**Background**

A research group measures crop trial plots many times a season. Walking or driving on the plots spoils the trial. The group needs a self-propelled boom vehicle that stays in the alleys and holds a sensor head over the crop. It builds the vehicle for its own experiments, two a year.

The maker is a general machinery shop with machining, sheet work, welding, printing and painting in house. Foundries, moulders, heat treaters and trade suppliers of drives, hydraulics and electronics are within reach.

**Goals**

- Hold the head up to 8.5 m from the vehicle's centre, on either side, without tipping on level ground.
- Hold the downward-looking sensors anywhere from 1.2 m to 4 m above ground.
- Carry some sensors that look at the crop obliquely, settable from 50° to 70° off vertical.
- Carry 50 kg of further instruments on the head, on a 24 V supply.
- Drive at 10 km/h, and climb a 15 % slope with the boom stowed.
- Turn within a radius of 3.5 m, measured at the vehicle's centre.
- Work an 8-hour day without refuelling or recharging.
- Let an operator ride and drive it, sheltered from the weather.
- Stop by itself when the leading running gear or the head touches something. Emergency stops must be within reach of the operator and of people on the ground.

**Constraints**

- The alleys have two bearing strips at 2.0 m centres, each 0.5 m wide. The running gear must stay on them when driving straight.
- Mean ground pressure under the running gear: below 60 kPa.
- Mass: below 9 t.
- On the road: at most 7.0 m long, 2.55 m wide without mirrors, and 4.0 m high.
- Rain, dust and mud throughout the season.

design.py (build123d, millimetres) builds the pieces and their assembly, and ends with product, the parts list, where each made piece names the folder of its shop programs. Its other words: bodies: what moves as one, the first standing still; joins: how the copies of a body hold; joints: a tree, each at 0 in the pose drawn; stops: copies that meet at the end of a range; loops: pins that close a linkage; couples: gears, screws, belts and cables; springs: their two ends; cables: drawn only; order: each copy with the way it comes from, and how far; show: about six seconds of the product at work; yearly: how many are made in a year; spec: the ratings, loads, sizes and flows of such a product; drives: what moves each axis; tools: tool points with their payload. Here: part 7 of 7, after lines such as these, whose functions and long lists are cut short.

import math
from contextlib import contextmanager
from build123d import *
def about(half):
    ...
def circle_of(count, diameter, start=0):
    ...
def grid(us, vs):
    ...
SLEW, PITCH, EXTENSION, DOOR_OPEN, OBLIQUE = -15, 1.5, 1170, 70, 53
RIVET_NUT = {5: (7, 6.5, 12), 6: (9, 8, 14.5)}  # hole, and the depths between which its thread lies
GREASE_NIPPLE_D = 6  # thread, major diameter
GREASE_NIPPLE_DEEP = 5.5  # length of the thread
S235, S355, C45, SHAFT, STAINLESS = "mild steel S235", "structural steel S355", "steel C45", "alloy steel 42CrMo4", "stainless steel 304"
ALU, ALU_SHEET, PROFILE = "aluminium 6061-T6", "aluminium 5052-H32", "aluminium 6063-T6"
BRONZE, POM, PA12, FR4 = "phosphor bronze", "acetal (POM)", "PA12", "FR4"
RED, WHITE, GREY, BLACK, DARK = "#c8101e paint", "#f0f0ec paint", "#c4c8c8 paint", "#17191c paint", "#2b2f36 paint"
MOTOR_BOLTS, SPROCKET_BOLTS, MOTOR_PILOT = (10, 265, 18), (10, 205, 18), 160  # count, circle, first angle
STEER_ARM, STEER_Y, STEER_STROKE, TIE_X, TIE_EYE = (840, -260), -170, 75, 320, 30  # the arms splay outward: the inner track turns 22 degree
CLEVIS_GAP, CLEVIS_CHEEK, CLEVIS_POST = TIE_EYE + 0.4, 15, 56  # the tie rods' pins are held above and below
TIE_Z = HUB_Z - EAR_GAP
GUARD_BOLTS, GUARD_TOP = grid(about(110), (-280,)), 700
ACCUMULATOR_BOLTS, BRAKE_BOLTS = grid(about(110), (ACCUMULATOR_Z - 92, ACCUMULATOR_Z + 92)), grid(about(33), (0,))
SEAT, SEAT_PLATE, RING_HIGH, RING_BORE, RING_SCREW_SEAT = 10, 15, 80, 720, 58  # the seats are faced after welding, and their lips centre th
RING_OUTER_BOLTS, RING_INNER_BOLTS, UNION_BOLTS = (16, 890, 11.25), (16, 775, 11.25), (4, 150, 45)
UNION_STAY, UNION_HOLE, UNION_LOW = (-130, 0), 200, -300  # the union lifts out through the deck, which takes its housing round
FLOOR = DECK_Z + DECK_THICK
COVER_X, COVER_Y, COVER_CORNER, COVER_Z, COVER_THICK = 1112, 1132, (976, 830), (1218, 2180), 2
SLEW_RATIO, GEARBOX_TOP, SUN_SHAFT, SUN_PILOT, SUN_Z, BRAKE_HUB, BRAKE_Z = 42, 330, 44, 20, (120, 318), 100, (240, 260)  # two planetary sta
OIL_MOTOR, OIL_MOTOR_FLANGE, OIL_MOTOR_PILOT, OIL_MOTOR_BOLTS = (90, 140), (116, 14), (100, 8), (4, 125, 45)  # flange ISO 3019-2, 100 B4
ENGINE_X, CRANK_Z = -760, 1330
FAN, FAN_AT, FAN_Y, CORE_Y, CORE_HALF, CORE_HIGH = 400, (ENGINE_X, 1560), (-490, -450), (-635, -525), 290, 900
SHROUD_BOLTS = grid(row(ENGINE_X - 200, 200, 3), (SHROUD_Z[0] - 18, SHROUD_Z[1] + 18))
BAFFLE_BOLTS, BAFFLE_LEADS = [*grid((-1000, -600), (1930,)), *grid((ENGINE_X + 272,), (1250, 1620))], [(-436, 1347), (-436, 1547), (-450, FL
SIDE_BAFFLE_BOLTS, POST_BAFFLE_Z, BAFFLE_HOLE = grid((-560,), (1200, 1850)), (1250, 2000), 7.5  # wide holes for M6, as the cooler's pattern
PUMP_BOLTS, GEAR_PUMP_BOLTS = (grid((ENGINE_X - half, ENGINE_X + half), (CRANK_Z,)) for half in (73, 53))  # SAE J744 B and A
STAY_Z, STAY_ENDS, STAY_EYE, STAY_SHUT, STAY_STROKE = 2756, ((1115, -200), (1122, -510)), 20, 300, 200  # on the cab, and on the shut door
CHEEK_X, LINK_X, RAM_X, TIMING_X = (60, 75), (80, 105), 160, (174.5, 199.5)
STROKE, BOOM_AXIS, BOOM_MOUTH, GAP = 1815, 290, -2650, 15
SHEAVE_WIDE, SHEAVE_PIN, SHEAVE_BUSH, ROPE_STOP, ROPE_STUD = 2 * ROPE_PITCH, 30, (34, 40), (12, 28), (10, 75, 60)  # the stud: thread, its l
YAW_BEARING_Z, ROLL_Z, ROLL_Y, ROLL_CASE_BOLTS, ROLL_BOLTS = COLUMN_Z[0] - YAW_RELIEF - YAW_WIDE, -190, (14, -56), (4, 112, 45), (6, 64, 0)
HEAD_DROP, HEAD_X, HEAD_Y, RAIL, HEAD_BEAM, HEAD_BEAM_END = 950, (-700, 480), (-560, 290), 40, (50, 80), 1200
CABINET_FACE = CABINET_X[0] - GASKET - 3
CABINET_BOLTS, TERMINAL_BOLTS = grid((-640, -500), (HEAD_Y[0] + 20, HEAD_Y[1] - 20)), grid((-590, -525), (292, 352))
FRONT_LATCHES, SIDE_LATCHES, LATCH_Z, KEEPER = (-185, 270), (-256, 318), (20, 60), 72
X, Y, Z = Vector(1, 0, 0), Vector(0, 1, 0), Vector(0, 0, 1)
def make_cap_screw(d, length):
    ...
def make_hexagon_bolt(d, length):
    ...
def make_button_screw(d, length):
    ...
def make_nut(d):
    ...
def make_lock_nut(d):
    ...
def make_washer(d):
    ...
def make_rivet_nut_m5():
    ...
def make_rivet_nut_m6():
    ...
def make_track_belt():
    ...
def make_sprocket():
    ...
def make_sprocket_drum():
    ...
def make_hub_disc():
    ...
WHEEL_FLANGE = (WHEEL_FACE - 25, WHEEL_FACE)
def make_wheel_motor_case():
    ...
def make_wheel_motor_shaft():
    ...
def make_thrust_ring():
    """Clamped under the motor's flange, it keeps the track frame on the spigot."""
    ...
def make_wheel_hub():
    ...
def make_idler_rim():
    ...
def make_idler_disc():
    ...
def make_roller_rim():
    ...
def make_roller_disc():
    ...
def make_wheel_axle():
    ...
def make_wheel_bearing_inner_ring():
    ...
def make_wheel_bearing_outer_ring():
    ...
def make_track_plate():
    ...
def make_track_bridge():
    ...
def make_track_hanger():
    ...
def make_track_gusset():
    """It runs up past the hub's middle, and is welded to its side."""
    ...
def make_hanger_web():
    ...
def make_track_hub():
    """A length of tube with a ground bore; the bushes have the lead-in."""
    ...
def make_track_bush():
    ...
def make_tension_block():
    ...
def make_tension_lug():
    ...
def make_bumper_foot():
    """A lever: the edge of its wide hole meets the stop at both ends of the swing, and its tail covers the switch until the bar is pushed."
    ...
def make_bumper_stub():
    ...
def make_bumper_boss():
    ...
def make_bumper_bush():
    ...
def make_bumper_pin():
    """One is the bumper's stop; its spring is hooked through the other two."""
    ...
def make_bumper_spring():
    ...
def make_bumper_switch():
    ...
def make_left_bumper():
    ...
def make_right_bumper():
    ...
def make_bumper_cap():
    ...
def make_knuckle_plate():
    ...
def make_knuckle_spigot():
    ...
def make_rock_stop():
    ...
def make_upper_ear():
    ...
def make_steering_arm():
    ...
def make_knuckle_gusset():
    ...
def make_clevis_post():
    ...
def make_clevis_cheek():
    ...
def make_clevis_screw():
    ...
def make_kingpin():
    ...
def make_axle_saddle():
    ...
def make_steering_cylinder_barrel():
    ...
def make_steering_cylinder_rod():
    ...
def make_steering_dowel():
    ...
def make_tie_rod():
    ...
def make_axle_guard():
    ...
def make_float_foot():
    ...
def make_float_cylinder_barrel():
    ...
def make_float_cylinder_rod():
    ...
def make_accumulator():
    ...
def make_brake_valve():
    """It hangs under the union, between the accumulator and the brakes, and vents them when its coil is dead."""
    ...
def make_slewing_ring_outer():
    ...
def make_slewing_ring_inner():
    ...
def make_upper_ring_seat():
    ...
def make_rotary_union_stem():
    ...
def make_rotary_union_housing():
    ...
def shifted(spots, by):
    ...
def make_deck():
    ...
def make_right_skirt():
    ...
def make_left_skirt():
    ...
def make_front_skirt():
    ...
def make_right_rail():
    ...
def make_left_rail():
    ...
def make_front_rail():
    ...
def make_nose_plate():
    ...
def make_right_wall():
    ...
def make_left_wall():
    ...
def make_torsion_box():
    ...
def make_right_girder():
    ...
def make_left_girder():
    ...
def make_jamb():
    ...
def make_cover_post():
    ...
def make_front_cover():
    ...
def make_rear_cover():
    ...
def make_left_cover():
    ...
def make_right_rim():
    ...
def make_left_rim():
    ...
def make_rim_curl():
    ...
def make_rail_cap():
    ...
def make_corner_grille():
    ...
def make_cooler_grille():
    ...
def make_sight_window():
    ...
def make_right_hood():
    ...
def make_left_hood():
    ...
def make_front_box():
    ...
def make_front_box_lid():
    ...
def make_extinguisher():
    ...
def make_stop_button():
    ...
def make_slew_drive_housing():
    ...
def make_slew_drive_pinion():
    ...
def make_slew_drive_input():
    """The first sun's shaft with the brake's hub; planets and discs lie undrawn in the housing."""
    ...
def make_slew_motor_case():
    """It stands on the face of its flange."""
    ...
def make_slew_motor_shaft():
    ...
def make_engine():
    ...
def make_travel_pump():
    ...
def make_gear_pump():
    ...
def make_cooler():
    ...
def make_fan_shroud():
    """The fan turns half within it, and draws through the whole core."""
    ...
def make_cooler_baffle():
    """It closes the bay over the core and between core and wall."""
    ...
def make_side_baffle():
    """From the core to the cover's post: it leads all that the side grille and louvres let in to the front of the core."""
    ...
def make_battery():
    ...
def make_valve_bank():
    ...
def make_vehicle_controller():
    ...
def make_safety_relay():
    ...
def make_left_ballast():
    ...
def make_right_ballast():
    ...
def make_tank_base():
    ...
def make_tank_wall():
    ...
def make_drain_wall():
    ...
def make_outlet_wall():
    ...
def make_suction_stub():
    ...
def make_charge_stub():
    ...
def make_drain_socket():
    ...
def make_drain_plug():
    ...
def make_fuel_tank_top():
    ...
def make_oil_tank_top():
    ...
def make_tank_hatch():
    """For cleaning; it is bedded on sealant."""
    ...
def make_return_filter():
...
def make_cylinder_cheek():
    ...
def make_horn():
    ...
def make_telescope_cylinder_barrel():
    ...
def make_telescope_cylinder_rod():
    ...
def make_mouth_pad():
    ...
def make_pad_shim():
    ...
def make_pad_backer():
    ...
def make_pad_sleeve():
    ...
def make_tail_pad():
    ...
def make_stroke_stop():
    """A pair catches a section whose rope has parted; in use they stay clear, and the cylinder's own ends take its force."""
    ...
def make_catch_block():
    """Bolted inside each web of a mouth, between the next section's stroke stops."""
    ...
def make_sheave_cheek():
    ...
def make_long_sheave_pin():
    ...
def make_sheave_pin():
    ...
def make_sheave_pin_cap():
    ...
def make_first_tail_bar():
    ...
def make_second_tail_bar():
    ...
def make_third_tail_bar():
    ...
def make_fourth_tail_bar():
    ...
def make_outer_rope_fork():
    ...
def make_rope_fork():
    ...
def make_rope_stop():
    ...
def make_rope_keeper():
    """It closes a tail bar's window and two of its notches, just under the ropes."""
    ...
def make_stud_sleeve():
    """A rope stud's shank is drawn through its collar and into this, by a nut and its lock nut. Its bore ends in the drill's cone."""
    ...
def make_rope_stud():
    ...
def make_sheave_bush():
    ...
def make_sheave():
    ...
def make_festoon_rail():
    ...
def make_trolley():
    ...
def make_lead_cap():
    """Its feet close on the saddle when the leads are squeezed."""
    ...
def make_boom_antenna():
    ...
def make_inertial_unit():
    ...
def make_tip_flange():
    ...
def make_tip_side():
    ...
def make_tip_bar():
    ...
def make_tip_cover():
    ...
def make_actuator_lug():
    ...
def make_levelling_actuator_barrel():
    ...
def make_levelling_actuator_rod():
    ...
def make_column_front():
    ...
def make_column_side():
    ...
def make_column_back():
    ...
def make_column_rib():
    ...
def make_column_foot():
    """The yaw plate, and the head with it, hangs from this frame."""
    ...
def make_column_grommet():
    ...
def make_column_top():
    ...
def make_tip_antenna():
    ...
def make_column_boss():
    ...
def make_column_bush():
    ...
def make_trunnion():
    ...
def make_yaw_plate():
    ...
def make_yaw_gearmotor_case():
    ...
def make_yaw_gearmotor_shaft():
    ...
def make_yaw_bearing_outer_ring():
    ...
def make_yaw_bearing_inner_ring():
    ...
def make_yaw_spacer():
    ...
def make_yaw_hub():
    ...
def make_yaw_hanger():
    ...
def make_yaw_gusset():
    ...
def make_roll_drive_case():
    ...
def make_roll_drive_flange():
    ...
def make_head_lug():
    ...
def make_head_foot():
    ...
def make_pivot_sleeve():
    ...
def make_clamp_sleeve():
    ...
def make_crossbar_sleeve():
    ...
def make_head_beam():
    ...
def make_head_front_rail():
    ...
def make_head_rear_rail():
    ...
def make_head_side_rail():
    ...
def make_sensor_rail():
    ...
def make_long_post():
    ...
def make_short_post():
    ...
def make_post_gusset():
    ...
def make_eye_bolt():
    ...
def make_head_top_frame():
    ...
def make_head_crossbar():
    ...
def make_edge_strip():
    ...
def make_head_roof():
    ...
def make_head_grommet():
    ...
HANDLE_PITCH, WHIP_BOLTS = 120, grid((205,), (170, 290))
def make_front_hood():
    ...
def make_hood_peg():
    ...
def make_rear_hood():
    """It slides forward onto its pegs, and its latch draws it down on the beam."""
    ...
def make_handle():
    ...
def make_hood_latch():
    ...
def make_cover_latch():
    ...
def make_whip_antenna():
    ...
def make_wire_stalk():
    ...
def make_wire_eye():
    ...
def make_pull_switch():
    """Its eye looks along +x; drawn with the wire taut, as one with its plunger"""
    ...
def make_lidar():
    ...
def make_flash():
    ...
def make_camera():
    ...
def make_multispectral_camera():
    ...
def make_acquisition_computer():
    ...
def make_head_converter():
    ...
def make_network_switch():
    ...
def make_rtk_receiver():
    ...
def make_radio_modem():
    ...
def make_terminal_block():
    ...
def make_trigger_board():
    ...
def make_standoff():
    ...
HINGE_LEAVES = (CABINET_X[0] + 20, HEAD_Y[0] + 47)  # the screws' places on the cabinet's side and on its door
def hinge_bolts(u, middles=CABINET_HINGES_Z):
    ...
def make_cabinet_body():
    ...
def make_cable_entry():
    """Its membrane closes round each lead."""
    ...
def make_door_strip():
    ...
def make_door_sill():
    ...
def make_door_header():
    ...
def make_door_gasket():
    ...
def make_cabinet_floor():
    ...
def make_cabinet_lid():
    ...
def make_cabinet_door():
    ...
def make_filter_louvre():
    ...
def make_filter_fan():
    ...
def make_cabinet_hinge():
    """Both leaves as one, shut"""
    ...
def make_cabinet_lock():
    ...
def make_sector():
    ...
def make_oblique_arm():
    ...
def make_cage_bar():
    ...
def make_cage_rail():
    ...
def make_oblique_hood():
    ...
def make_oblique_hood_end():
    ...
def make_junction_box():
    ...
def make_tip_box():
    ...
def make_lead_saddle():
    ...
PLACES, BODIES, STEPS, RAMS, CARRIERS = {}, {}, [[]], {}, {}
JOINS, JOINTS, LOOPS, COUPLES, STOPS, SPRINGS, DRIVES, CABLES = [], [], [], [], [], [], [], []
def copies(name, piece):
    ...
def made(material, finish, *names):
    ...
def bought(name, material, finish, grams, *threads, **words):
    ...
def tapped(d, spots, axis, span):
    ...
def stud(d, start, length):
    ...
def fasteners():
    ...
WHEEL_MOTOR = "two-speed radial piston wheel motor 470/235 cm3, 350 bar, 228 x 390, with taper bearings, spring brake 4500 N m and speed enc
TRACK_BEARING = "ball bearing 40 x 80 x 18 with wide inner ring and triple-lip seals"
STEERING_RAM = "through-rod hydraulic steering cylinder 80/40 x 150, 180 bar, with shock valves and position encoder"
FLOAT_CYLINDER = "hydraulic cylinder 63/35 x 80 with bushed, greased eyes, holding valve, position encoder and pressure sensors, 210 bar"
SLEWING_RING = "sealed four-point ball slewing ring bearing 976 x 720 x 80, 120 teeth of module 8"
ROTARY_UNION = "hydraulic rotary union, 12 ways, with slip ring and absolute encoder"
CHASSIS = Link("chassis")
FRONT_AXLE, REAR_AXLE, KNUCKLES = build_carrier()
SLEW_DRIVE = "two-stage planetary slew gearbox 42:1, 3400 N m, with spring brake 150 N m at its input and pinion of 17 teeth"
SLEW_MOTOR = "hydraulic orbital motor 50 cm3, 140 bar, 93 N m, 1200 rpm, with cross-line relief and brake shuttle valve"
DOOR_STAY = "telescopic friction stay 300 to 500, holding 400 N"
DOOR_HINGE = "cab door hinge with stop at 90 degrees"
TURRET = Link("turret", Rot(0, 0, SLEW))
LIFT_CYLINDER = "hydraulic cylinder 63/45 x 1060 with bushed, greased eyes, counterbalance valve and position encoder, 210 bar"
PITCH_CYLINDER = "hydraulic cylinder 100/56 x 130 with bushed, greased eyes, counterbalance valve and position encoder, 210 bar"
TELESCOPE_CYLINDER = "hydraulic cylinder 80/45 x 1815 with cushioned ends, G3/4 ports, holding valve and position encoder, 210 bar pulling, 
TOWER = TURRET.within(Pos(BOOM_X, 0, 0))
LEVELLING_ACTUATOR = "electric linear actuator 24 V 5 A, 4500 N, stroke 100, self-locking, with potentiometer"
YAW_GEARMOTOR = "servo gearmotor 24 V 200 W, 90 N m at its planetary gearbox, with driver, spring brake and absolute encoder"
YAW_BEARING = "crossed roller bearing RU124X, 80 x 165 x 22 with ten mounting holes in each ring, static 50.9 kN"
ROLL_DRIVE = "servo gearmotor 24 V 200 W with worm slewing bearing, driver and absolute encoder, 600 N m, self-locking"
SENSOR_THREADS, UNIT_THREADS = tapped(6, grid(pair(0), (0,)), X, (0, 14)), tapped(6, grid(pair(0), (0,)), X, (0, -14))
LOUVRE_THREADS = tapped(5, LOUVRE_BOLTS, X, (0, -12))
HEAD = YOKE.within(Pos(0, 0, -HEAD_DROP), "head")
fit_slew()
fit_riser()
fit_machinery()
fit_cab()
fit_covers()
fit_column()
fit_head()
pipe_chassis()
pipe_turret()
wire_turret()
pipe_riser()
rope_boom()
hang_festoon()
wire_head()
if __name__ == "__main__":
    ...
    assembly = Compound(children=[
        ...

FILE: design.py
        *copies("Axle saddle", make_axle_saddle()),  # Axle saddle
        *copies("Float foot", make_float_foot()),  # Float foot
        *copies("Kingpin", make_kingpin()),  # Kingpin
        *copies("Hexagon bolt M10x30", make_hexagon_bolt(10, 30)),  # Hexagon bolt M10x30
        *copies("Float cylinder barrel", make_float_cylinder_barrel()),  # Float cylinder barrel
        *copies("Float cylinder rod", make_float_cylinder_rod()),  # Float cylinder rod
        *copies("Pin cap", make_pin_cap()),  # Pin cap
        *copies("Hexagon bolt M12x25", make_hexagon_bolt(12, 25)),  # Hexagon bolt M12x25
        *copies("Steering cylinder barrel", make_steering_cylinder_barrel()),  # Steering cylinder barrel
        *copies("Steering cylinder rod", make_steering_cylinder_rod()),  # Steering cylinder rod
        *copies("Steering dowel", make_steering_dowel()),  # Steering dowel
        *copies("Hexagon bolt M16x40", make_hexagon_bolt(16, 40)),  # Hexagon bolt M16x40
        *copies("Knuckle plate", make_knuckle_plate()),  # Knuckle plate
        *copies("Knuckle spigot", make_knuckle_spigot()),  # Knuckle spigot
        *copies("Rock stop", make_rock_stop()),  # Rock stop
        *copies("Upper ear", make_upper_ear()),  # Upper ear
        *copies("Steering arm", make_steering_arm()),  # Steering arm
        *copies("Knuckle gusset", make_knuckle_gusset()),  # Knuckle gusset
        *copies("Clevis post", make_clevis_post()),  # Clevis post
        *copies("Clevis cheek", make_clevis_cheek()),  # Clevis cheek
        *copies("Tie rod", make_tie_rod()),  # Tie rod
        *copies("Clevis screw", make_clevis_screw()),  # Clevis screw
        *copies("Track bridge", make_track_bridge()),  # Track bridge
        *copies("Track plate", make_track_plate()),  # Track plate
        *copies("Track hanger", make_track_hanger()),  # Track hanger
        *copies("Track hub", make_track_hub()),  # Track hub
        *copies("Track gusset", make_track_gusset()),  # Track gusset
        *copies("Hanger web", make_hanger_web()),  # Hanger web
        *copies("Tension lug", make_tension_lug()),  # Tension lug
        *copies("Bumper pin", make_bumper_pin()),  # Bumper pin
        *copies("Bumper stub", make_bumper_stub()),  # Bumper stub
        *copies("Track bush", make_track_bush()),  # Track bush
        *copies("Wheel hub", make_wheel_hub()),  # Wheel hub
        *copies("Roller disc", make_roller_disc()),  # Roller disc
        *copies("Roller rim", make_roller_rim()),  # Roller rim
        *copies("Wheel axle", make_wheel_axle()),  # Wheel axle
        *copies("Wheel bearing inner ring", make_wheel_bearing_inner_ring()),  # Wheel bearing inner ring
        *copies("Wheel bearing outer ring", make_wheel_bearing_outer_ring()),  # Wheel bearing outer ring
        *copies("Idler disc", make_idler_disc()),  # Idler disc
        *copies("Idler rim", make_idler_rim()),  # Idler rim
        *copies("Tension block", make_tension_block()),  # Tension block
        *copies("Hexagon bolt M16x60", make_hexagon_bolt(16, 60)),  # Hexagon bolt M16x60
        *copies("Nut M12", make_nut(12)),  # Nut M12
        *copies("Hexagon bolt M12x100", make_hexagon_bolt(12, 100)),  # Hexagon bolt M12x100
        *copies("Bumper switch", make_bumper_switch()),  # Bumper switch
        *copies("Cap screw M6x16", make_cap_screw(6, 16)),  # Cap screw M6x16
        *copies("Bumper foot", make_bumper_foot()),  # Bumper foot
        *copies("Bumper boss", make_bumper_boss()),  # Bumper boss
        *copies("Left bumper", make_left_bumper()),  # Left bumper
        *copies("Bumper cap", make_bumper_cap()),  # Bumper cap
        *copies("Bumper bush", make_bumper_bush()),  # Bumper bush
        *copies("Bumper spring", make_bumper_spring()),  # Bumper spring
        *copies("Thrust ring", make_thrust_ring()),  # Thrust ring
        *copies("Wheel motor case", make_wheel_motor_case()),  # Wheel motor case
        *copies("Wheel motor shaft", make_wheel_motor_shaft()),  # Wheel motor shaft
        *copies("Sprocket", make_sprocket()),  # Sprocket
        *copies("Sprocket drum", make_sprocket_drum()),  # Sprocket drum
        *copies("Hub disc", make_hub_disc()),  # Hub disc
        *copies("Track belt", make_track_belt()),  # Track belt
        *copies("Right bumper", make_right_bumper()),  # Right bumper
        *copies("Accumulator", make_accumulator()),  # Accumulator
        *copies("Axle guard", make_axle_guard()),  # Axle guard
        *copies("Cap screw M8x16", make_cap_screw(8, 16)),  # Cap screw M8x16
        *copies("Slewing ring outer", make_slewing_ring_outer()),  # Slewing ring outer
        *copies("Slewing ring inner", make_slewing_ring_inner()),  # Slewing ring inner
        *copies("Cap screw M16x90", make_cap_screw(16, 90)),  # Cap screw M16x90
        *copies("Deck", make_deck()),  # Deck
        *copies("Upper ring seat", make_upper_ring_seat()),  # Upper ring seat
        *copies("Right skirt", make_right_skirt()),  # Right skirt
        *copies("Right rail", make_right_rail()),  # Right rail
        *copies("Rail cap", make_rail_cap()),  # Rail cap
        *copies("Left skirt", make_left_skirt()),  # Left skirt
        *copies("Left rail", make_left_rail()),  # Left rail
        *copies("Front skirt", make_front_skirt()),  # Front skirt
        *copies("Front rail", make_front_rail()),  # Front rail
        *copies("Nose plate", make_nose_plate()),  # Nose plate
        *copies("Torsion box", make_torsion_box()),  # Torsion box
        *copies("Right girder", make_right_girder()),  # Right girder
        *copies("Left girder", make_left_girder()),  # Left girder
        *copies("Right wall", make_right_wall()),  # Right wall
        *copies("Left wall", make_left_wall()),  # Left wall
        *copies("Jamb", make_jamb()),  # Jamb
        *copies("Cover post", make_cover_post()),  # Cover post
        *copies("Front box", make_front_box()),  # Front box
        *copies("Front box lid", make_front_box_lid()),  # Front box lid
        *copies("Tower plate", make_tower_plate()),  # Tower plate
        *copies("Long boss", make_long_boss()),  # Long boss
        *copies("Short boss", make_short_boss()),  # Short boss
        *copies("Boom bush", make_boom_bush()),  # Boom bush
        *copies("Rotary union stem", make_rotary_union_stem()),  # Rotary union stem
        *copies("Rotary union housing", make_rotary_union_housing()),  # Rotary union housing
        *copies("Cap screw M10x35", make_cap_screw(10, 35)),  # Cap screw M10x35
        *copies("Brake valve", make_brake_valve()),  # Brake valve
        *copies("Cap screw M8x75", make_cap_screw(8, 75)),  # Cap screw M8x75
        *copies("Slew drive housing", make_slew_drive_housing()),  # Slew drive housing
        *copies("Slew drive pinion", make_slew_drive_pinion()),  # Slew drive pinion
        *copies("Slew drive input", make_slew_drive_input()),  # Slew drive input
        *copies("Slew motor case", make_slew_motor_case()),  # Slew motor case
        *copies("Slew motor shaft", make_slew_motor_shaft()),  # Slew motor shaft
        *copies("Cap screw M12x40", make_cap_screw(12, 40)),  # Cap screw M12x40
        *copies("Valve bank", make_valve_bank()),  # Valve bank
        *copies("Arm tie", make_arm_tie()),  # Arm tie
        *copies("Lower arm web", make_lower_arm_web()),  # Lower arm web
        *copies("Lower arm channel", make_lower_arm_channel()),  # Lower arm channel
        *copies("Top boss", make_top_boss()),  # Top boss
        *copies("Keeper stud", make_keeper_stud()),  # Keeper stud
        *copies("Arm boss", make_arm_boss()),  # Arm boss
        *copies("Elbow plate", make_elbow_plate()),  # Elbow plate
        *copies("Boom pin", make_boom_pin()),  # Boom pin
        *copies("Boom pin keeper", make_boom_pin_keeper()),  # Boom pin keeper
        *copies("Boom pin cap", make_boom_pin_cap()),  # Boom pin cap
        *copies("Levelling link", make_levelling_link()),  # Levelling link
        *copies("Link eye", make_link_eye()),  # Link eye
        *copies("Link pin", make_link_pin()),  # Link pin
        *copies("Upper arm web", make_upper_arm_web()),  # Upper arm web
        *copies("Upper arm channel", make_upper_arm_channel()),  # Upper arm channel
        *copies("Boom guide", make_boom_guide()),  # Boom guide
        *copies("Bracket plate", make_bracket_plate()),  # Bracket plate
        *copies("Foot boss", make_foot_boss()),  # Foot boss
        *copies("Timing link", make_timing_link()),  # Timing link
        *copies("Timing eye", make_timing_eye()),  # Timing eye
        *copies("Timing bush", make_timing_bush()),  # Timing bush
        *copies("Timing pin", make_timing_pin()),  # Timing pin
        *copies("Pin keeper", make_pin_keeper()),  # Pin keeper
        *copies("Cap screw M8x20", make_cap_screw(8, 20)),  # Cap screw M8x20
        *copies("Lift cylinder barrel", make_lift_cylinder_barrel()),  # Lift cylinder barrel
        *copies("Lift cylinder rod", make_lift_cylinder_rod()),  # Lift cylinder rod
        *copies("Ram spacer", make_ram_spacer()),  # Ram spacer
        *copies("Arm pin", make_arm_pin()),  # Arm pin
        *copies("Outer lower shell", make_outer_lower_shell()),  # Outer lower shell
        *copies("Outer upper shell", make_outer_upper_shell()),  # Outer upper shell
        *copies("Outer collar", make_outer_collar()),  # Outer collar
        *copies("Lead saddle", make_lead_saddle()),  # Lead saddle
        *copies("Boom tail", make_boom_tail()),  # Boom tail
        *copies("Pitch saddle", make_pitch_saddle()),  # Pitch saddle
        *copies("Boom cheek", make_boom_cheek()),  # Boom cheek
        *copies("Boom boss", make_boom_boss()),  # Boom boss
        *copies("Mouth doubler", make_mouth_doubler()),  # Mouth doubler
        *copies("Collar gusset", make_collar_gusset()),  # Collar gusset
        *copies("Pitch lug", make_pitch_lug()),  # Pitch lug
        *copies("Cylinder cheek", make_cylinder_cheek()),  # Cylinder cheek
        *copies("First lower shell", make_first_lower_shell()),  # First lower shell
        *copies("First upper shell", make_first_upper_shell()),  # First upper shell
        *copies("First collar", make_first_collar()),  # First collar
        *copies("Pad backer", make_pad_backer()),  # Pad backer
        *copies("First tail bar", make_first_tail_bar()),  # First tail bar
        *copies("Sheave cheek", make_sheave_cheek()),  # Sheave cheek
        *copies("Horn saddle", make_horn_saddle()),  # Horn saddle
        *copies("Horn", make_horn()),  # Horn
        *copies("Sheave", make_sheave()),  # Sheave
        *copies("Sheave bush", make_sheave_bush()),  # Sheave bush
        *copies("Long sheave pin", make_long_sheave_pin()),  # Long sheave pin
        *copies("Sheave pin cap", make_sheave_pin_cap()),  # Sheave pin cap
        *copies("Cap screw M8x35", make_cap_screw(8, 35)),  # Cap screw M8x35
        *copies("Festoon rail", make_festoon_rail()),  # Festoon rail
        *copies("Button screw M5x16", make_button_screw(5, 16)),  # Button screw M5x16
        *copies("Trolley", make_trolley()),  # Trolley
        *copies("Lead cap", make_lead_cap()),  # Lead cap
        *copies("Cap screw M5x30", make_cap_screw(5, 30)),  # Cap screw M5x30
        *copies("Lock nut M5", make_lock_nut(5)),  # Lock nut M5
        *copies("Pad shim", make_pad_shim()),  # Pad shim
        *copies("Tail pad", make_tail_pad()),  # Tail pad
        *copies("Pad sleeve", make_pad_sleeve()),  # Pad sleeve
        *copies("Second lower shell", make_second_lower_shell()),  # Second lower shell
        *copies("Second upper shell", make_second_upper_shell()),  # Second upper shell
        *copies("Second collar", make_second_collar()),  # Second collar
        *copies("Second tail bar", make_second_tail_bar()),  # Second tail bar
        *copies("Stroke stop", make_stroke_stop()),  # Stroke stop
        *copies("Sheave pin", make_sheave_pin()),  # Sheave pin
        *copies("Rope stop", make_rope_stop()),  # Rope stop
        *copies("Rope keeper", make_rope_keeper()),  # Rope keeper
        *copies("Third lower shell", make_third_lower_shell()),  # Third lower shell
        *copies("Third upper shell", make_third_upper_shell()),  # Third upper shell
        *copies("Third collar", make_third_collar()),  # Third collar
        *copies("Third tail bar", make_third_tail_bar()),  # Third tail bar
        *copies("Fourth lower shell", make_fourth_lower_shell()),  # Fourth lower shell
        *copies("Fourth upper shell", make_fourth_upper_shell()),  # Fourth upper shell
        *copies("Fourth tail bar", make_fourth_tail_bar()),  # Fourth tail bar
        *copies("Tip flange", make_tip_flange()),  # Tip flange
        *copies("Actuator lug", make_actuator_lug()),  # Actuator lug
        *copies("Tip side", make_tip_side()),  # Tip side
        *copies("Tip bar", make_tip_bar()),  # Tip bar
        *copies("Mouth pad", make_mouth_pad()),  # Mouth pad
        *copies("Cap screw M6x20", make_cap_screw(6, 20)),  # Cap screw M6x20
        *copies("Catch block", make_catch_block()),  # Catch block
        *copies("Rope fork", make_rope_fork()),  # Rope fork
        *copies("Rope stud", make_rope_stud()),  # Rope stud
        *copies("Stud sleeve", make_stud_sleeve()),  # Stud sleeve
        *copies("Nut M10", make_nut(10)),  # Nut M10
        *copies("Outer rope fork", make_outer_rope_fork()),  # Outer rope fork
        *copies("Cap screw M5x25", make_cap_screw(5, 25)),  # Cap screw M5x25
        *copies("Tail cover", make_tail_cover()),  # Tail cover
        *copies("Button screw M6x12", make_button_screw(6, 12)),  # Button screw M6x12
        *copies("Inertial unit", make_inertial_unit()),  # Inertial unit
        *copies("Cap screw M6x12", make_cap_screw(6, 12)),  # Cap screw M6x12
        *copies("Junction box", make_junction_box()),  # Junction box
        *copies("Telescope cylinder barrel", make_telescope_cylinder_barrel()),  # Telescope cylinder barrel
        *copies("Telescope cylinder rod", make_telescope_cylinder_rod()),  # Telescope cylinder rod
        *copies("Lug pin", make_lug_pin()),  # Lug pin
        *copies("Boom antenna", make_boom_antenna()),  # Boom antenna
        *copies("Pitch cylinder barrel", make_pitch_cylinder_barrel()),  # Pitch cylinder barrel
        *copies("Pitch cylinder rod", make_pitch_cylinder_rod()),  # Pitch cylinder rod
        *copies("Flush pin", make_flush_pin()),  # Flush pin
        *copies("Stop button", make_stop_button()),  # Stop button
        *copies("Left ballast", make_left_ballast()),  # Left ballast
        *copies("Right ballast", make_right_ballast()),  # Right ballast
        *copies("Vehicle controller", make_vehicle_controller()),  # Vehicle controller
        *copies("Safety relay", make_safety_relay()),  # Safety relay
        *copies("Battery", make_battery()),  # Battery
        *copies("Cooler", make_cooler()),  # Cooler
        *copies("Fan shroud", make_fan_shroud()),  # Fan shroud
        *copies("Cooler baffle", make_cooler_baffle()),  # Cooler baffle
        *copies("Head grommet", make_head_grommet()),  # Head grommet
        *copies("Engine", make_engine()),  # Engine
        *copies("Travel pump", make_travel_pump()),  # Travel pump
        *copies("Gear pump", make_gear_pump()),  # Gear pump
        *copies("Side baffle", make_side_baffle()),  # Side baffle
        *copies("Tank base", make_tank_base()),  # Tank base
        *copies("Drain wall", make_drain_wall()),  # Drain wall
        *copies("Outlet wall", make_outlet_wall()),  # Outlet wall
        *copies("Oil tank top", make_oil_tank_top()),  # Oil tank top
        *copies("Drain socket", make_drain_socket()),  # Drain socket
        *copies("Suction stub", make_suction_stub()),  # Suction stub
        *copies("Charge stub", make_charge_stub()),  # Charge stub
        *copies("Return filter", make_return_filter()),  # Return filter
        *copies("Drain plug", make_drain_plug()),  # Drain plug
        *copies("Tank hatch", make_tank_hatch()),  # Tank hatch
        *copies("Filler cap", make_filler_cap()),  # Filler cap
        *copies("Button screw M5x12", make_button_screw(5, 12)),  # Button screw M5x12
        *copies("Tank wall", make_tank_wall()),  # Tank wall
        *copies("Fuel tank top", make_fuel_tank_top()),  # Fuel tank top
        *copies("Fuel grommet", make_fuel_grommet()),  # Fuel grommet
        *copies("Extinguisher", make_extinguisher()),  # Extinguisher
        *copies("Cab floor", make_cab_floor()),  # Cab floor
        *copies("Cab pillar", make_cab_pillar()),  # Cab pillar
        *copies("Cab inner side", make_cab_inner_side()),  # Cab inner side
        *copies("Cab door side", make_cab_door_side()),  # Cab door side
        *copies("Cab front", make_cab_front()),  # Cab front
        *copies("Cab back", make_cab_back()),  # Cab back
        *copies("Bay front", make_bay_front()),  # Bay front
        *copies("Cab ceiling", make_cab_ceiling()),  # Cab ceiling
        *copies("Cab tail", make_cab_tail()),  # Cab tail
        *copies("Cab roof", make_cab_roof()),  # Cab roof
        *copies("Door surround", make_door_surround()),  # Door surround
        *copies("Door striker", make_door_striker()),  # Door striker
        *copies("Cab stay lug", make_cab_stay_lug()),  # Cab stay lug
        *copies("Cab grommet", make_cab_grommet()),  # Cab grommet
        *copies("Rivet nut M6", make_rivet_nut_m6()),  # Rivet nut M6
        *copies("Air conditioner", make_air_conditioner()),  # Air conditioner
        *copies("Seat", make_seat()),  # Seat
        *copies("Display", make_display()),  # Display
        *copies("Upper windscreen", make_upper_windscreen()),  # Upper windscreen
        *copies("Lower windscreen", make_lower_windscreen()),  # Lower windscreen
        *copies("Quarter glass", make_quarter_glass()),  # Quarter glass
        *copies("Inner glass", make_inner_glass()),  # Inner glass
        *copies("Rear glass", make_rear_glass()),  # Rear glass
        *copies("Work lamp", make_work_lamp()),  # Work lamp
        *copies("Wiper", make_wiper()),  # Wiper
        *copies("Mirror", make_mirror()),  # Mirror
        *copies("Beacon", make_beacon()),  # Beacon
        *copies("Anemometer", make_anemometer()),  # Anemometer
        *copies("Door hinge leaf", make_door_hinge_leaf()),  # Door hinge leaf
        *copies("Door hinge strap", make_door_hinge_strap()),  # Door hinge strap
        *copies("Door frame", make_door_frame()),  # Door frame
        *copies("Door stay lug", make_door_stay_lug()),  # Door stay lug
        *copies("Door glass", make_door_glass()),  # Door glass
        *copies("Door lock", make_door_lock()),  # Door lock
        *copies("Door latch", make_door_latch()),  # Door latch
        *copies("Cap screw M6x50", make_cap_screw(6, 50)),  # Cap screw M6x50
        *copies("Door stay barrel", make_door_stay_barrel()),  # Door stay barrel
        *copies("Door stay rod", make_door_stay_rod()),  # Door stay rod
        *copies("Stay screw", make_stay_screw()),  # Stay screw
        *copies("Front cover", make_front_cover()),  # Front cover
        *copies("Right rim", make_right_rim()),  # Right rim
        *copies("Rim curl", make_rim_curl()),  # Rim curl
        *copies("Corner grille", make_corner_grille()),  # Corner grille
        *copies("Cooler grille", make_cooler_grille()),  # Cooler grille
        *copies("Sight window", make_sight_window()),  # Sight window
        *copies("Rear cover", make_rear_cover()),  # Rear cover
        *copies("Left cover", make_left_cover()),  # Left cover
        *copies("Left rim", make_left_rim()),  # Left rim
        *copies("Cover latch", make_cover_latch()),  # Cover latch
        *copies("Right hood", make_right_hood()),  # Right hood
        *copies("Left hood", make_left_hood()),  # Left hood
        *copies("Tip box", make_tip_box()),  # Tip box
        *copies("Column back", make_column_back()),  # Column back
        *copies("Column rib", make_column_rib()),  # Column rib
        *copies("Column side", make_column_side()),  # Column side
        *copies("Column boss", make_column_boss()),  # Column boss
        *copies("Column front", make_column_front()),  # Column front
        *copies("Column foot", make_column_foot()),  # Column foot
        *copies("Column top", make_column_top()),  # Column top
        *copies("Column bush", make_column_bush()),  # Column bush
        *copies("Column grommet", make_column_grommet()),  # Column grommet
        *copies("Tip antenna", make_tip_antenna()),  # Tip antenna
        *copies("Yaw plate", make_yaw_plate()),  # Yaw plate
        *copies("Yaw gearmotor case", make_yaw_gearmotor_case()),  # Yaw gearmotor case
        *copies("Yaw gearmotor shaft", make_yaw_gearmotor_shaft()),  # Yaw gearmotor shaft
        *copies("Trunnion", make_trunnion()),  # Trunnion
        *copies("Levelling actuator barrel", make_levelling_actuator_barrel()),  # Levelling actuator barrel
        *copies("Levelling actuator rod", make_levelling_actuator_rod()),  # Levelling actuator rod
        *copies("Hexagon bolt M12x50", make_hexagon_bolt(12, 50)),  # Hexagon bolt M12x50
        *copies("Lock nut M12", make_lock_nut(12)),  # Lock nut M12
        *copies("Tip cover", make_tip_cover()),  # Tip cover
        *copies("Yaw hub", make_yaw_hub()),  # Yaw hub
        *copies("Yaw hanger", make_yaw_hanger()),  # Yaw hanger
        *copies("Yaw gusset", make_yaw_gusset()),  # Yaw gusset
        *copies("Yaw bearing outer ring", make_yaw_bearing_outer_ring()),  # Yaw bearing outer ring
        *copies("Yaw bearing inner ring", make_yaw_bearing_inner_ring()),  # Yaw bearing inner ring
        *copies("Yaw spacer", make_yaw_spacer()),  # Yaw spacer
        *copies("Roll drive case", make_roll_drive_case()),  # Roll drive case
        *copies("Roll drive flange", make_roll_drive_flange()),  # Roll drive flange
        *copies("Head beam", make_head_beam()),  # Head beam
        *copies("Pivot sleeve", make_pivot_sleeve()),  # Pivot sleeve
        *copies("Head front rail", make_head_front_rail()),  # Head front rail
        *copies("Head rear rail", make_head_rear_rail()),  # Head rear rail

        *copies("Head side rail", make_head_side_rail()),  # Head side rail
        *copies("Sensor rail", make_sensor_rail()),  # Sensor rail
        *copies("Long post", make_long_post()),  # Long post
        *copies("Short post", make_short_post()),  # Short post
        *copies("Hood peg", make_hood_peg()),  # Hood peg
        *copies("Post gusset", make_post_gusset()),  # Post gusset
        *copies("Head top frame", make_head_top_frame()),  # Head top frame
        *copies("Head crossbar", make_head_crossbar()),  # Head crossbar
        *copies("Crossbar sleeve", make_crossbar_sleeve()),  # Crossbar sleeve
        *copies("Sector", make_sector()),  # Sector
        *copies("Rivet nut M5", make_rivet_nut_m5()),  # Rivet nut M5
        *copies("Head roof", make_head_roof()),  # Head roof
        *copies("Edge strip", make_edge_strip()),  # Edge strip
        *copies("Head foot", make_head_foot()),  # Head foot
        *copies("Head lug", make_head_lug()),  # Head lug
        *copies("Eye bolt", make_eye_bolt()),  # Eye bolt
        *copies("Cap screw M6x25", make_cap_screw(6, 25)),  # Cap screw M6x25
        *copies("Flash", make_flash()),  # Flash
        *copies("Lidar", make_lidar()),  # Lidar
        *copies("Multispectral camera", make_multispectral_camera()),  # Multispectral camera
        *copies("Camera", make_camera()),  # Camera
        *copies("Cabinet floor", make_cabinet_floor()),  # Cabinet floor
        *copies("Cabinet body", make_cabinet_body()),  # Cabinet body
        *copies("Door strip", make_door_strip()),  # Door strip
        *copies("Door sill", make_door_sill()),  # Door sill
        *copies("Door header", make_door_header()),  # Door header
        *copies("Cabinet lid", make_cabinet_lid()),  # Cabinet lid
        *copies("Cable entry", make_cable_entry()),  # Cable entry
        *copies("Terminal block", make_terminal_block()),  # Terminal block
        *copies("Acquisition computer", make_acquisition_computer()),  # Acquisition computer
        *copies("Head converter", make_head_converter()),  # Head converter
        *copies("Network switch", make_network_switch()),  # Network switch
        *copies("RTK receiver", make_rtk_receiver()),  # RTK receiver
        *copies("Radio modem", make_radio_modem()),  # Radio modem
        *copies("Standoff", make_standoff()),  # Standoff
        *copies("Cap screw M3x8", make_cap_screw(3, 8)),  # Cap screw M3x8
        *copies("Trigger board", make_trigger_board()),  # Trigger board
        *copies("Door gasket", make_door_gasket()),  # Door gasket
        *copies("Cabinet door", make_cabinet_door()),  # Cabinet door
        *copies("Filter fan", make_filter_fan()),  # Filter fan
        *copies("Filter louvre", make_filter_louvre()),  # Filter louvre
        *copies("Cabinet hinge", make_cabinet_hinge()),  # Cabinet hinge
        *copies("Cabinet lock", make_cabinet_lock()),  # Cabinet lock
        *copies("Front hood", make_front_hood()),  # Front hood
        *copies("Hood latch", make_hood_latch()),  # Hood latch
        *copies("Handle", make_handle()),  # Handle
        *copies("Button screw M5x25", make_button_screw(5, 25)),  # Button screw M5x25
        *copies("Rear hood", make_rear_hood()),  # Rear hood
        *copies("Whip antenna", make_whip_antenna()),  # Whip antenna
        *copies("Wire stalk", make_wire_stalk()),  # Wire stalk
        *copies("Wire eye", make_wire_eye()),  # Wire eye
        *copies("Pull switch", make_pull_switch()),  # Pull switch
        *copies("Oblique arm", make_oblique_arm()),  # Oblique arm
        *copies("Clamp sleeve", make_clamp_sleeve()),  # Clamp sleeve
        *copies("Cage bar", make_cage_bar()),  # Cage bar
        *copies("Cage rail", make_cage_rail()),  # Cage rail
        *copies("Oblique hood", make_oblique_hood()),  # Oblique hood
        *copies("Oblique hood end", make_oblique_hood_end()),  # Oblique hood end
        *copies("Hexagon bolt M16x130", make_hexagon_bolt(16, 130)),  # Hexagon bolt M16x130
        *copies("Lock nut M16", make_lock_nut(16)),  # Lock nut M16
        *copies("Washer M12", make_washer(12)),  # Washer M12
        *copies("Hexagon bolt M12x80", make_hexagon_bolt(12, 80)),  # Hexagon bolt M12x80
    ])

product = {
    "name": "Phenomobile tracked field phenotyping robot with telescopic boom",
    "yearly": 2,
    "pieces": {
        **made(BRONZE, "bronze", "Pivot bush", "Boom bush", "Column bush"),
        **made(S355, "#5a5046 paint", "Sprocket", "Sprocket drum", "Track plate", "Tension lug", "Bumper stub", "Bumper pin"),
        **made(S355, RED, "Hub disc", "Deck", "Upper ring seat", "Right wall", "Left wall", "Torsion box", "Right girder", "Left girder", "Jamb", "Door striker", "Boom boss",
               "Top boss", "Arm boss", "Keeper stud", "Tower plate", "Lower arm channel", "Lower arm web", "Upper arm channel", "Upper arm web", "Arm tie", "Boom guide",
               "Outer upper shell", "Outer lower shell", "Outer collar", "Collar gusset", "Mouth doubler", "Boom tail", "Boom cheek", "Pitch lug", "Pitch saddle", "Cylinder cheek", "Tip flange",
               "Tip side", "Tip bar", "Head foot"),
        **made(S355, "#4a443c paint", "Wheel hub", "Idler rim", "Idler disc", "Roller rim", "Roller disc"),
        **made(C45, "zinc steel", "Wheel axle", "Kingpin", "Sheave"),
        **made(S355, BLACK, "Track bridge", "Track hanger", "Track gusset", "Hanger web", "Track hub", "Bumper foot", "Bumper boss", "Rear saddle", "Saddle brace", "Knuckle plate", "Knuckle spigot", "Rock stop", "Upper ear", "Steering arm",
               "Knuckle gusset", "Clevis post", "Clevis cheek", "Front axle beam", "Rear axle beam", "Axle lug", "Kingpin boss", "Axle saddle", "Steering shelf", "Float boss", "Float foot", "Chassis side",
               "Chassis nose", "Chassis tail", "Pivot eye", "Pivot bulkhead", "Chassis bulkhead", "Chassis lid", "Lower ring seat", "First upper shell", "First lower shell",
               "Second upper shell", "Second lower shell", "Third upper shell", "Third lower shell", "Fourth upper shell", "Fourth lower shell", "First collar",
               "Second collar", "Third collar", "Horn saddle", "Horn", "Pad backer", "Stroke stop", "Sheave cheek", "First tail bar", "Second tail bar",
               "Third tail bar", "Fourth tail bar", "Outer rope fork", "Rope fork", "Yaw hub", "Yaw hanger", "Yaw gusset", "Head lug"),
        **made(S355, "zinc steel", "Tension block", "Thrust ring", "Catch block", "Rope keeper", "Stud sleeve", "Pin keeper", "Boom pin keeper"),
        **made(STAINLESS, "steel", "Bumper spring", "Yaw spacer"),
        **made(S235, RED, "Left bumper", "Right bumper", "Bumper cap", "Right skirt", "Left skirt", "Front skirt", "Right rail", "Left rail", "Front rail", "Cover post",
               "Rail cap", "Left hood", "Cab floor", "Cab pillar", "Cab door side", "Cab inner side", "Cab front", "Cab back", "Bay front", "Cab ceiling", "Cab tail",
               "Door surround", "Cab stay lug", "Ram spacer", "Lead saddle", "Tail cover"),
        **made(S235, WHITE, "Axle guard", "Nose plate", "Front cover", "Rear cover", "Left cover", "Right rim", "Left rim", "Rim curl", "Right hood", "Front box",
               "Front box lid", "Cab roof", "Column front", "Column side", "Column back", "Column rib", "Column top", "Column foot"),
        **made(S235, GREY, "Step shelf", "Step stringer", "Step leg", "Step tread"),
        **made(S235, DARK, "Corner grille", "Cooler grille", "Left ballast", "Right ballast", "Actuator lug"),
        **made(S235, BLACK, "Tank base", "Tank wall", "Drain wall", "Outlet wall", "Oil tank top", "Fuel tank top", "Tank hatch", "Suction stub", "Charge stub", "Drain socket", "Door frame", "Door stay lug"),
        **made(SHAFT, "chrome", "Arm pin", "Boom pin", "Link pin", "Timing pin", "Lug pin", "Flush pin", "Sheave pin", "Long sheave pin"),
        **made(S235, "zinc steel", "Pin cap", "Boom pin cap", "Sheave pin cap", "Pad shim", "Pad sleeve"),
        **made(S355, DARK, "Long boss", "Short boss", "Foot boss", "Elbow plate", "Bracket plate", "Levelling link", "Timing link", "Link eye", "Timing eye"),
        **made(POM, "black plastic", "Mouth pad", "Tail pad", "Wire stalk"),
        **made(PROFILE, "anodised aluminium", "Festoon rail"),
        **made(PA12, "black plastic", "Trolley", "Lead cap"),
        **made(ALU_SHEET, "aluminium", "Fan shroud", "Cooler baffle", "Side baffle"),
        **made(ALU_SHEET, WHITE, "Tip cover", "Head roof", "Edge strip", "Front hood", "Rear hood", "Cabinet lid", "Oblique hood", "Oblique hood end"),
        **made(S355, WHITE, "Column boss"),
        **made(C45, "blackened steel", "Trunnion"),
        **made(ALU, "black anodised aluminium", "Yaw plate"),
        **made(ALU, RED, "Pivot sleeve", "Clamp sleeve", "Crossbar sleeve", "Head beam", "Head front rail", "Head rear rail", "Head side rail", "Long post", "Short post", "Hood peg",
               "Post gusset", "Head top frame", "Head crossbar", "Sector", "Oblique arm"),
        **made(ALU, "#d08a28 paint", "Sensor rail"),
        **made(FR4, "green plastic", "Trigger board"),
        **made(ALU_SHEET, GREY, "Cabinet body", "Cabinet floor", "Cabinet door", "Door sill", "Door header"),
        **made(ALU, GREY, "Door strip"),
        **made(ALU, DARK, "Cage bar", "Cage rail"),
        "Rivet nut M5": bought("blind rivet nut M5, reduced head", "steel", "zinc steel", 2, tapped(5, [(0, 0)], Z, [-z for z in RIVET_NUT[5][1:]])),
        "Rivet nut M6": bought("blind rivet nut M6, reduced head", "steel", "zinc steel", 4, tapped(6, [(0, 0)], Z, [-z for z in RIVET_NUT[6][1:]])),
        "Grease nipple": bought("grease nipple M6, DIN 71412 A, straight", "zinc steel", "zinc steel", 3.1, stud(GREASE_NIPPLE_D, 0, GREASE_NIPPLE_DEEP)),
        "Track belt": bought("rubber track 450 x 86 x 37, steel cords, chevron tread", "rubber NR", "#2c2c2a rubber", 95000),
        "Wheel motor case": bought(WHEEL_MOTOR, "cast iron", BLACK, 42000),
        "Wheel motor shaft": bought(WHEEL_MOTOR, "steel", "#8a6a2a paint", 18000, tapped(16, circle_of(*SPROCKET_BOLTS), X, WHEEL_FLANGE[::-1])),
        "Bumper bush": bought("wrapped steel bush with PTFE lining 20 x 23 x 20, ISO 3547", "steel", "steel", 15),
        "Bumper switch": bought("fail-safe inductive switch 40 x 40, 24 V, range 8, two safety outputs that are on while steel covers it, IP69K", "PBT-GF30", "black plastic", 180),
        "Wheel bearing inner ring": bought(TRACK_BEARING, "steel", "steel", 140),
        "Wheel bearing outer ring": bought(TRACK_BEARING, "steel", "steel", 260),
        "Track bush": bought("wrapped bronze flanged bush with grease pockets 295 x 300 x 40, ISO 3547", "phosphor bronze", "bronze", 1200),
        "Steering dowel": bought("ISO2338 20x40", "steel", "steel", 98),
        "Clevis screw": bought("shoulder screw ISO 7379 20 x 45, M16", "steel", "blackened steel", 220, stud(16, -CLEVIS_GAP - CLEVIS_CHEEK, 22)),
        "Steering cylinder barrel": bought(STEERING_RAM, "steel", BLACK, 18000, tapped(8, GUARD_BOLTS, Z, (GUARD_TOP - 3, GUARD_TOP - 23))),
        "Steering cylinder rod": bought(STEERING_RAM, "steel", "chrome", 8000, tapped(16, grid(about(TIE_X), (STEER_Y,)), Z, (TIE_Z, TIE_Z - 24))),
        "Tie rod": bought("tie rod 528 long with two spherical eyes for 20 mm pins", "steel", "zinc steel", 2700),
        "Float cylinder barrel": bought(FLOAT_CYLINDER, "steel", DARK, 5500),
        "Float cylinder rod": bought(FLOAT_CYLINDER, "steel", "chrome", 3000),
        "Accumulator": bought("bladder accumulator 4 l, 250 bar, with its clamps", "steel", RED, 14000),
        "Brake valve": bought("brake release valve 3/2, 24 V 1.2 A, venting when dead, with check valve and accumulator port", "steel", DARK, 4500),
        "Slewing ring outer": bought(SLEWING_RING, "steel", "blackened steel", 82000),
        "Slewing ring inner": bought(SLEWING_RING, "steel", "blackened steel", 74000, tapped(16, circle_of(*RING_INNER_BOLTS), Z, (RING_HIGH, 40))),
        "Rotary union stem": bought(ROTARY_UNION, "steel", "steel", 16000, tapped(8, BRAKE_BOLTS, Z, (UNION_LOW, UNION_LOW + 20))),
        "Rotary union housing": bought(ROTARY_UNION, "steel", DARK, 11000),
        "Sight window": bought("tinted toughened glass pane 173 x 253 x 4", "glass", "#30343a plastic", 470),
        "Extinguisher": bought("powder fire extinguisher 6 kg in its vehicle bracket", "steel", "#d8102a paint", 9500),
        "Stop button": bought("emergency stop station, two NC contacts, IP67", "PC", "#e8c410 plastic", 250),
        "Slew drive housing": bought(SLEW_DRIVE, "cast iron", DARK, 45000, tapped(10, circle_of(*OIL_MOTOR_BOLTS), Z, (GEARBOX_TOP, GEARBOX_TOP - 26))),
        "Slew drive pinion": bought(SLEW_DRIVE, "steel", "steel", 10000),
        "Slew drive input": bought(SLEW_DRIVE, "steel", "steel", 3000),
        "Slew motor case": bought(SLEW_MOTOR, "cast iron", DARK, 7000),
        "Slew motor shaft": bought(SLEW_MOTOR, "steel", "steel", 900),
        "Engine": bought("four-cylinder diesel engine 2.4 l, 45 kW, with fan, starter, 24 V 80 A alternator, refrigerant compressor, air cleaner, silencer and rubber mounts", "cast iron", "#3a4450 paint", 272000, tapped(12, PUMP_BOLTS, Y, (360, 330))),
        "Travel pump": bought("axial piston pump 53 cm3, 350 bar, closed loop, with charge pump and filter, SAE B flange", "cast iron", BLACK, 34000, tapped(10, GEAR_PUMP_BOLTS, Y, (620, 595))),
        "Gear pump": bought("gear pump 32 cm3, 210 bar, SAE A flange", "aluminium", "aluminium", 6000),
        "Cooler": bought("radiator with oil cooler and refrigerant condenser, 580 x 900", "aluminium", BLACK, 42000, tapped(6, shifted([*SHROUD_BOLTS, *BAFFLE_BOLTS], (0, -FLOOR)), Y, (CORE_Y[1], CORE_Y[1] - 14)),
                         tapped(6, shifted(SIDE_BAFFLE_BOLTS, (0, -FLOOR)), X, (ENGINE_X - CORE_HALF, ENGINE_X - CORE_HALF + 14))),
        "Battery": bought("lead-acid starter battery 24 V 75 Ah in its tray, with fuse box and isolator", "PP", "black plastic", 42000),
        "Valve bank": bought("proportional valve bank, 7 sections, 24 V, CAN, with relief and dump valves, and a reduced feed for the brakes", "cast iron", DARK, 32000),
        "Vehicle controller": bought("mobile machine controller 24 V, CAN and Ethernet, IP67", "aluminium", "aluminium", 2200),
        "Safety relay": bought("safety relay 24 V with six two-channel inputs and radio stop receiver, IP67", "PC", "#e8c410 plastic", 700),
        "Return filter": bought("tank-top return filter 160 l/min, 10 micron, with bypass and two ports", "aluminium", "aluminium", 2600),
        "Drain plug": bought("screw plug M16 with sealing ring", "steel", "zinc steel", 55, stud(16, 0, 14)),
        "Fuel grommet": bought("tank grommet for a 34 mm hole and a 10 mm pipe, 5 mm wall", "rubber NBR", "black rubber", 14, flexible=True),
        "Filler cap": bought("flanged filler breather with strainer and dipstick, neck 310", "steel", WHITE, 850),
        "Cab grommet": bought("grommet for a 12 mm hole and a 6 mm lead, 6 mm panel", "rubber", "black rubber", 2, flexible=True),
        "Upper windscreen": bought("toughened glass pane 652 x 730 x 5", "glass", "clear", 5900),
        "Lower windscreen": bought("toughened glass pane 652 x 650 x 5", "glass", "clear", 5400),
        "Quarter glass": bought("toughened glass pane 233 x 768 x 5", "glass", "clear", 2200),
        "Inner glass": bought("toughened glass pane 968 x 828 x 5", "glass", "clear", 9900),
        "Rear glass": bought("toughened glass pane 548 x 358 x 5", "glass", "clear", 2400),
        "Door glass": bought("toughened glass pane 640 x 1656 x 5", "glass", "clear", 13000),
        "Door lock": bought("cab door handle with push button and key", "PA6-GF30", "black plastic", 600),
        "Door latch": bought("rotary slam latch for a 12 mm striker, with inside release", "steel", "zinc steel", 450),
        "Stay screw": bought("shoulder screw ISO 7379 8 x 20, M6", "steel", "blackened steel", 14, stud(6, -STAY_EYE - 0.4, 11)),
        "Door stay barrel": bought(DOOR_STAY, "steel", BLACK, 250),
        "Door stay rod": bought(DOOR_STAY, "steel", "blackened steel", 120),
        "Door hinge leaf": bought(DOOR_HINGE, "steel", BLACK, 450),
        "Door hinge strap": bought(DOOR_HINGE, "steel", BLACK, 250),
        "Work lamp": bought("LED work lamp 24 V 18 W on its bracket", "aluminium", "#8c9094 paint", 500),
        "Wiper": bought("pantograph wiper with 24 V 30 W motor", "steel", BLACK, 1500),
        "Mirror": bought("rear-view mirror 170 x 220 on its arm", "PP", "#4a4e54 plastic", 1100),
        "Beacon": bought("amber LED beacon 24 V 12 W on its bracket", "PC", "#f08a10 plastic", 700),
        "Anemometer": bought("ultrasonic anemometer 24 V on its mast", "ASA", "black plastic", 1500),
        "Seat": bought("suspension seat with two armrest joysticks, CAN", "foam", "#202226 plastic", 34000),
        "Display": bought("supervision display 12 inch, 24 V, on a pedestal with the cab's fuse and relay box", "PC-ABS", WHITE, 5000),
        "Air conditioner": bought("cab evaporator 3.5 kW with expansion valve and blower 24 V 6 A", "ABS", GREY, 9000),
        "Timing bush": bought("wrapped steel bush with PTFE lining 50 x 55 x 25, ISO 3547", "steel", "steel", 75),
        "Lift cylinder barrel": bought(LIFT_CYLINDER, "steel", DARK, 17000),
        "Lift cylinder rod": bought(LIFT_CYLINDER, "steel", "chrome", 18000),
        "Pitch cylinder barrel": bought(PITCH_CYLINDER, "steel", DARK, 22000),
        "Pitch cylinder rod": bought(PITCH_CYLINDER, "steel", "chrome", 17000),
        "Telescope cylinder barrel": bought(TELESCOPE_CYLINDER, "steel", DARK, 39000, tapped(16, TELESCOPE_BOLTS, X, (CHEEK_X[0], 29)), tapped(16, TELESCOPE_BOLTS, X, (-CHEEK_X[0], -29))),
        "Telescope cylinder rod": bought(TELESCOPE_CYLINDER, "steel", "blackened steel", 34000),
        "Sheave bush": bought("wrapped steel bush with PTFE lining 30 x 34 x 40, ISO 3547", "steel", "steel", 60),
        "Rope stud": bought("swaged stud M10 for 6 mm rope", "steel", "zinc steel", 75, stud(ROPE_STUD[0], 0, ROPE_STUD[1])),
        "Rope stop": bought("swaged stop 12 x 28 for 6 mm rope", "steel", "zinc steel", 19),
        "Boom antenna": bought("RTK GNSS antenna with its own receiver, 24 V, CAN, on its post", "ASA", "white plastic", 1400),
        "Inertial unit": bought("inertial unit 24 V, CAN, IP67", "aluminium", GREY, 300),
        "Levelling actuator barrel": bought(LEVELLING_ACTUATOR, "aluminium", DARK, 1900),
        "Levelling actuator rod": bought(LEVELLING_ACTUATOR, "steel", "chrome", 400),
        "Column grommet": bought("grommet for a 24 mm hole and an 18 mm plug, 3 mm panel", "rubber", "black rubber", 3, flexible=True),
        "Tip antenna": bought("RTK GNSS antenna on its foot, 5/8-11", "ASA", "white plastic", 700),
        "Yaw gearmotor case": bought(YAW_GEARMOTOR, "aluminium", BLACK, 5200),
        "Yaw gearmotor shaft": bought(YAW_GEARMOTOR, "steel", "steel", 400),
        "Yaw bearing outer ring": bought(YAW_BEARING, "steel", "steel", 1600),
        "Yaw bearing inner ring": bought(YAW_BEARING, "steel", "steel", 1000),
        "Roll drive case": bought(ROLL_DRIVE, "cast iron", "#8c9094 paint", 7000, tapped(8, circle_of(*ROLL_CASE_BOLTS), Y, (ROLL_Y[0], ROLL_Y[0] - 20))),
        "Roll drive flange": bought(ROLL_DRIVE, "steel", "steel", 2000, tapped(8, circle_of(*ROLL_BOLTS), Y, (ROLL_Y[1], ROLL_Y[1] + 20))),
        "Eye bolt": bought("lifting eye bolt M12 x 90", "steel", "zinc steel", 240, stud(12, -60, 30)),
        "Head grommet": bought("grommet for a 40 mm hole and a 30 mm conduit, 2 mm panel", "rubber", "black rubber", 6, flexible=True),
        "Wire eye": bought("eye bolt M5 x 20 with a 13 mm eye", "steel", "zinc steel", 11, stud(5, 0, 20)),
        "Pull switch": bought("rope-pull safety switch, ISO 13850: two NC contacts latch open when its wire is pulled or slack, with tensioner, IP67", "zinc", "#e8c410 paint", 450),
        "Handle": bought("bridge handle 120, M6", "PA6-GF30", "black plastic", 70, tapped(6, grid(about(HANDLE_PITCH / 2), (0,)), Z, (0, 14))),
        "Hood latch": bought("T-handle draw latch with keeper", "steel", BLACK, 90, tapped(5, [(0, KEEPER)], Z, (0, 12))),
        "Cover latch": bought("T-handle draw latch with raised keeper", "steel", BLACK, 90, tapped(5, [(0, KEEPER)], Z, (COVER_THICK, COVER_THICK + 12))),
        "Whip antenna": bought("omnidirectional radio antenna 600 long, with its clamps", "ASA", "white plastic", 400, tapped(6, WHIP_BOLTS, X, (0, 12))),
        "Lidar": bought("line lidar 70 degrees, 24 V 25 W, Ethernet", "aluminium", "#1c62b4 paint", 2300, SENSOR_THREADS),
        "Flash": bought("xenon flash 60 J, 24 V 2 A, trigger input", "aluminium", "#c8c4e0 paint", 1900, SENSOR_THREADS),
        "Camera": bought("colour camera 12 Mpx in its sealed case, 24 V, Ethernet, trigger input", "aluminium", "aluminium", 900, SENSOR_THREADS),
        "Multispectral camera": bought("six-band multispectral camera, 24 V, Ethernet", "aluminium", WHITE, 1100, SENSOR_THREADS),
        "Acquisition computer": bought("fanless industrial computer 24 V 90 W", "aluminium", DARK, 4500, UNIT_THREADS),
        "Head converter": bought("isolated DC-DC converter 24 V to 24 V, 500 W, with fused outputs", "aluminium", "aluminium", 1300, UNIT_THREADS),
        "Network switch": bought("Ethernet switch, 12 ports, 24 V", "aluminium", "#30507a paint", 800, UNIT_THREADS),
        "RTK receiver": bought("RTK GNSS receiver, 24 V, Ethernet", "aluminium", "#d8b820 paint", 900, UNIT_THREADS),
        "Radio modem": bought("radio modem, 24 V, Ethernet", "aluminium", GREY, 400, UNIT_THREADS),
        "Terminal block": bought("covered terminal block 24 V 40 A with fuses", "PA6", "#8c9094 plastic", 200, tapped(5, TERMINAL_BOLTS, Y, (0, 12))),
        "Standoff": bought("hexagon standoff M3 x 16, tapped through", "brass", "brass", 3, tapped(3, [(0, 0)], Z, (0, 16))),
        "Cable entry": bought("membrane cable entry plate 312 x 76 for 2 mm sheet, IP54", "rubber", "black rubber", 140, flexible=True),
        "Door gasket": bought("closed-cell EPDM foam gasket, 3 thick, self-adhesive", "foam", "black rubber", 40, flexible=True),
        "Filter fan": bought("filter fan 24 V 5 W, 60 m3/h, with rain hood, IP55", "ABS", "#b4b8b8 plastic", 600, LOUVRE_THREADS),
        "Filter louvre": bought("outlet filter with rain hood, IP55", "ABS", "#b4b8b8 plastic", 250, LOUVRE_THREADS),
        "Cabinet hinge": bought("corner hinge for a cabinet door", "zinc", BLACK, 180, tapped(5, hinge_bolts(HINGE_LEAVES[1], (0,)), X, (CABINET_FACE, CABINET_FACE - 8))),
        "Cabinet lock": bought("wing-knob compression lock, M6", "zinc", BLACK, 50, stud(6, 0, 16)),
        "Junction box": bought("terminal box with M16 cable glands, 40 A terminals and a CAN node, IP67", "PBT-GF30", "#8c9094 plastic", 600),
        "Tip box": bought("deep terminal box with cable glands, 40 A terminals and fuses, IP67", "PBT-GF30", "#8c9094 plastic", 600),
        **fasteners(),
    },
    "bodies": BODIES,
    "joins": JOINS,
    "joints": JOINTS,
    "loops": LOOPS,
    "couples": COUPLES,
    "stops": STOPS,
    "springs": SPRINGS,
    "drives": DRIVES,
    # Rails: 24 V 80 A from the alternator and the 75 Ah battery, through its isolator and fuse box, to the starter (25 mm2) and the safety relay; 24 V 20 A, fused, by the cab loom to the relays in the display's pedestal;
    # 24 V 40 A, fused, up the riser loom and four 6 mm2 festoon leads to the tip (the other three: CAN, Ethernet and the stop loop); 24 V 20 A, isolated, from the head converter to computer, switch, receiver, modem, fan, sensors and flashes.
    # Four stop buttons (cab, front, right side, rear), the radio stop, both bumper switches and both pull switches open the safety relay, which drops the dump valve, the brake valve, the pump's swash control and the tip's rail; all spring brakes close.
    # Each has two channels. The bumpers' come by the slip ring; the pull switches lie in series in the stop loop: head terminals, umbilical, tip box, a festoon lead, junction box, four cores of the riser loom.
    # Wheel motors: travel pump, through the union; their speed encoders, the steering encoders, the float cylinders' encoders and pressure sensors: controller inputs, by the union's slip ring and the chassis leads.
    # Steering, float, slew, lift, pitch, telescope: a section each of the valve bank (CAN lead from the controller); the hoses also open the slew brake and the holding valves.
    # The accumulator is charged through the brake valve's check valve, and lies ahead of that valve (1.2 A, by the slip ring), which shuts it off as it vents the brakes.
    # Gear pump and charge pump each draw from the foot of the oil tank; valve bank and oil cooler return through its filter.
    # Lift and pitch encoders: CAN, by a lead each from the valve bank's node. Telescope encoder, the boom's inertial unit and its GNSS antenna: CAN, from the boom's junction box, by the riser loom.
    # Levelling actuator (5 A), yaw gearmotor (12 A peak) and roll gearmotor (12 A peak), with their own drivers, brakes and encoders: a lead each from the tip box, which also feeds the head's terminals and its switch's uplink.
    # Lidars and cameras: Ethernet and 24 V from the switch; five flashes and three cameras: the trigger board's eight outputs; the oblique unit's four leads run in its conduit.
    # The head's inertial unit: the computer. Coaxial leads: tip antenna to the receiver, whip antenna to the modem.
    # Seat joysticks: CAN of the display; lamps, wiper, blower (6 A), beacon and anemometer: the pedestal's relays. The engine drives its fan and the refrigerant compressor by belt.
    # The pilot for the wheel motors' second speed and their case drains run with the chassis hoses that are drawn; hose fittings, clips and glands aren't drawn
    "cables": CABLES,
    "order": STEPS[0],
    "tools": [{"on": "Head beam-1", "at": HEAD.spot((HEAD_X[1] - 25, 0, 0)), "payload_kg": 50}],
    "spec": {"grams": 7850000, "volts": 24},
    "show": [
        {"move": {"front steering": 50, "rear steering": 50, **{f"{end} {hand} drive": 360 for end in ("front", "rear") for hand in ("left", "right")}, "door": -DOOR_OPEN}, "seconds": 1.2},
        {"move": {"lift": 45, "slew": -60, "head yaw": 60, "front steering": 0, "rear steering": 0}, "seconds": 1.6},
        {"move": {"telescope": STROKE - EXTENSION, "boom pitch": 4, "head levelling": 4, "head roll": 3}, "seconds": 1.2},
        {"move": {"telescope": -300, "slew": -SLEW, "head yaw": 180 + SLEW, "lift": 15, "boom pitch": 0, "head levelling": 0, "head roll": 0}, "seconds": 1.8},
        {"move": {"telescope": -EXTENSION, "lift": 0, "boom pitch": -PITCH, "head levelling": -PITCH}, "seconds": 1},
    ],
}
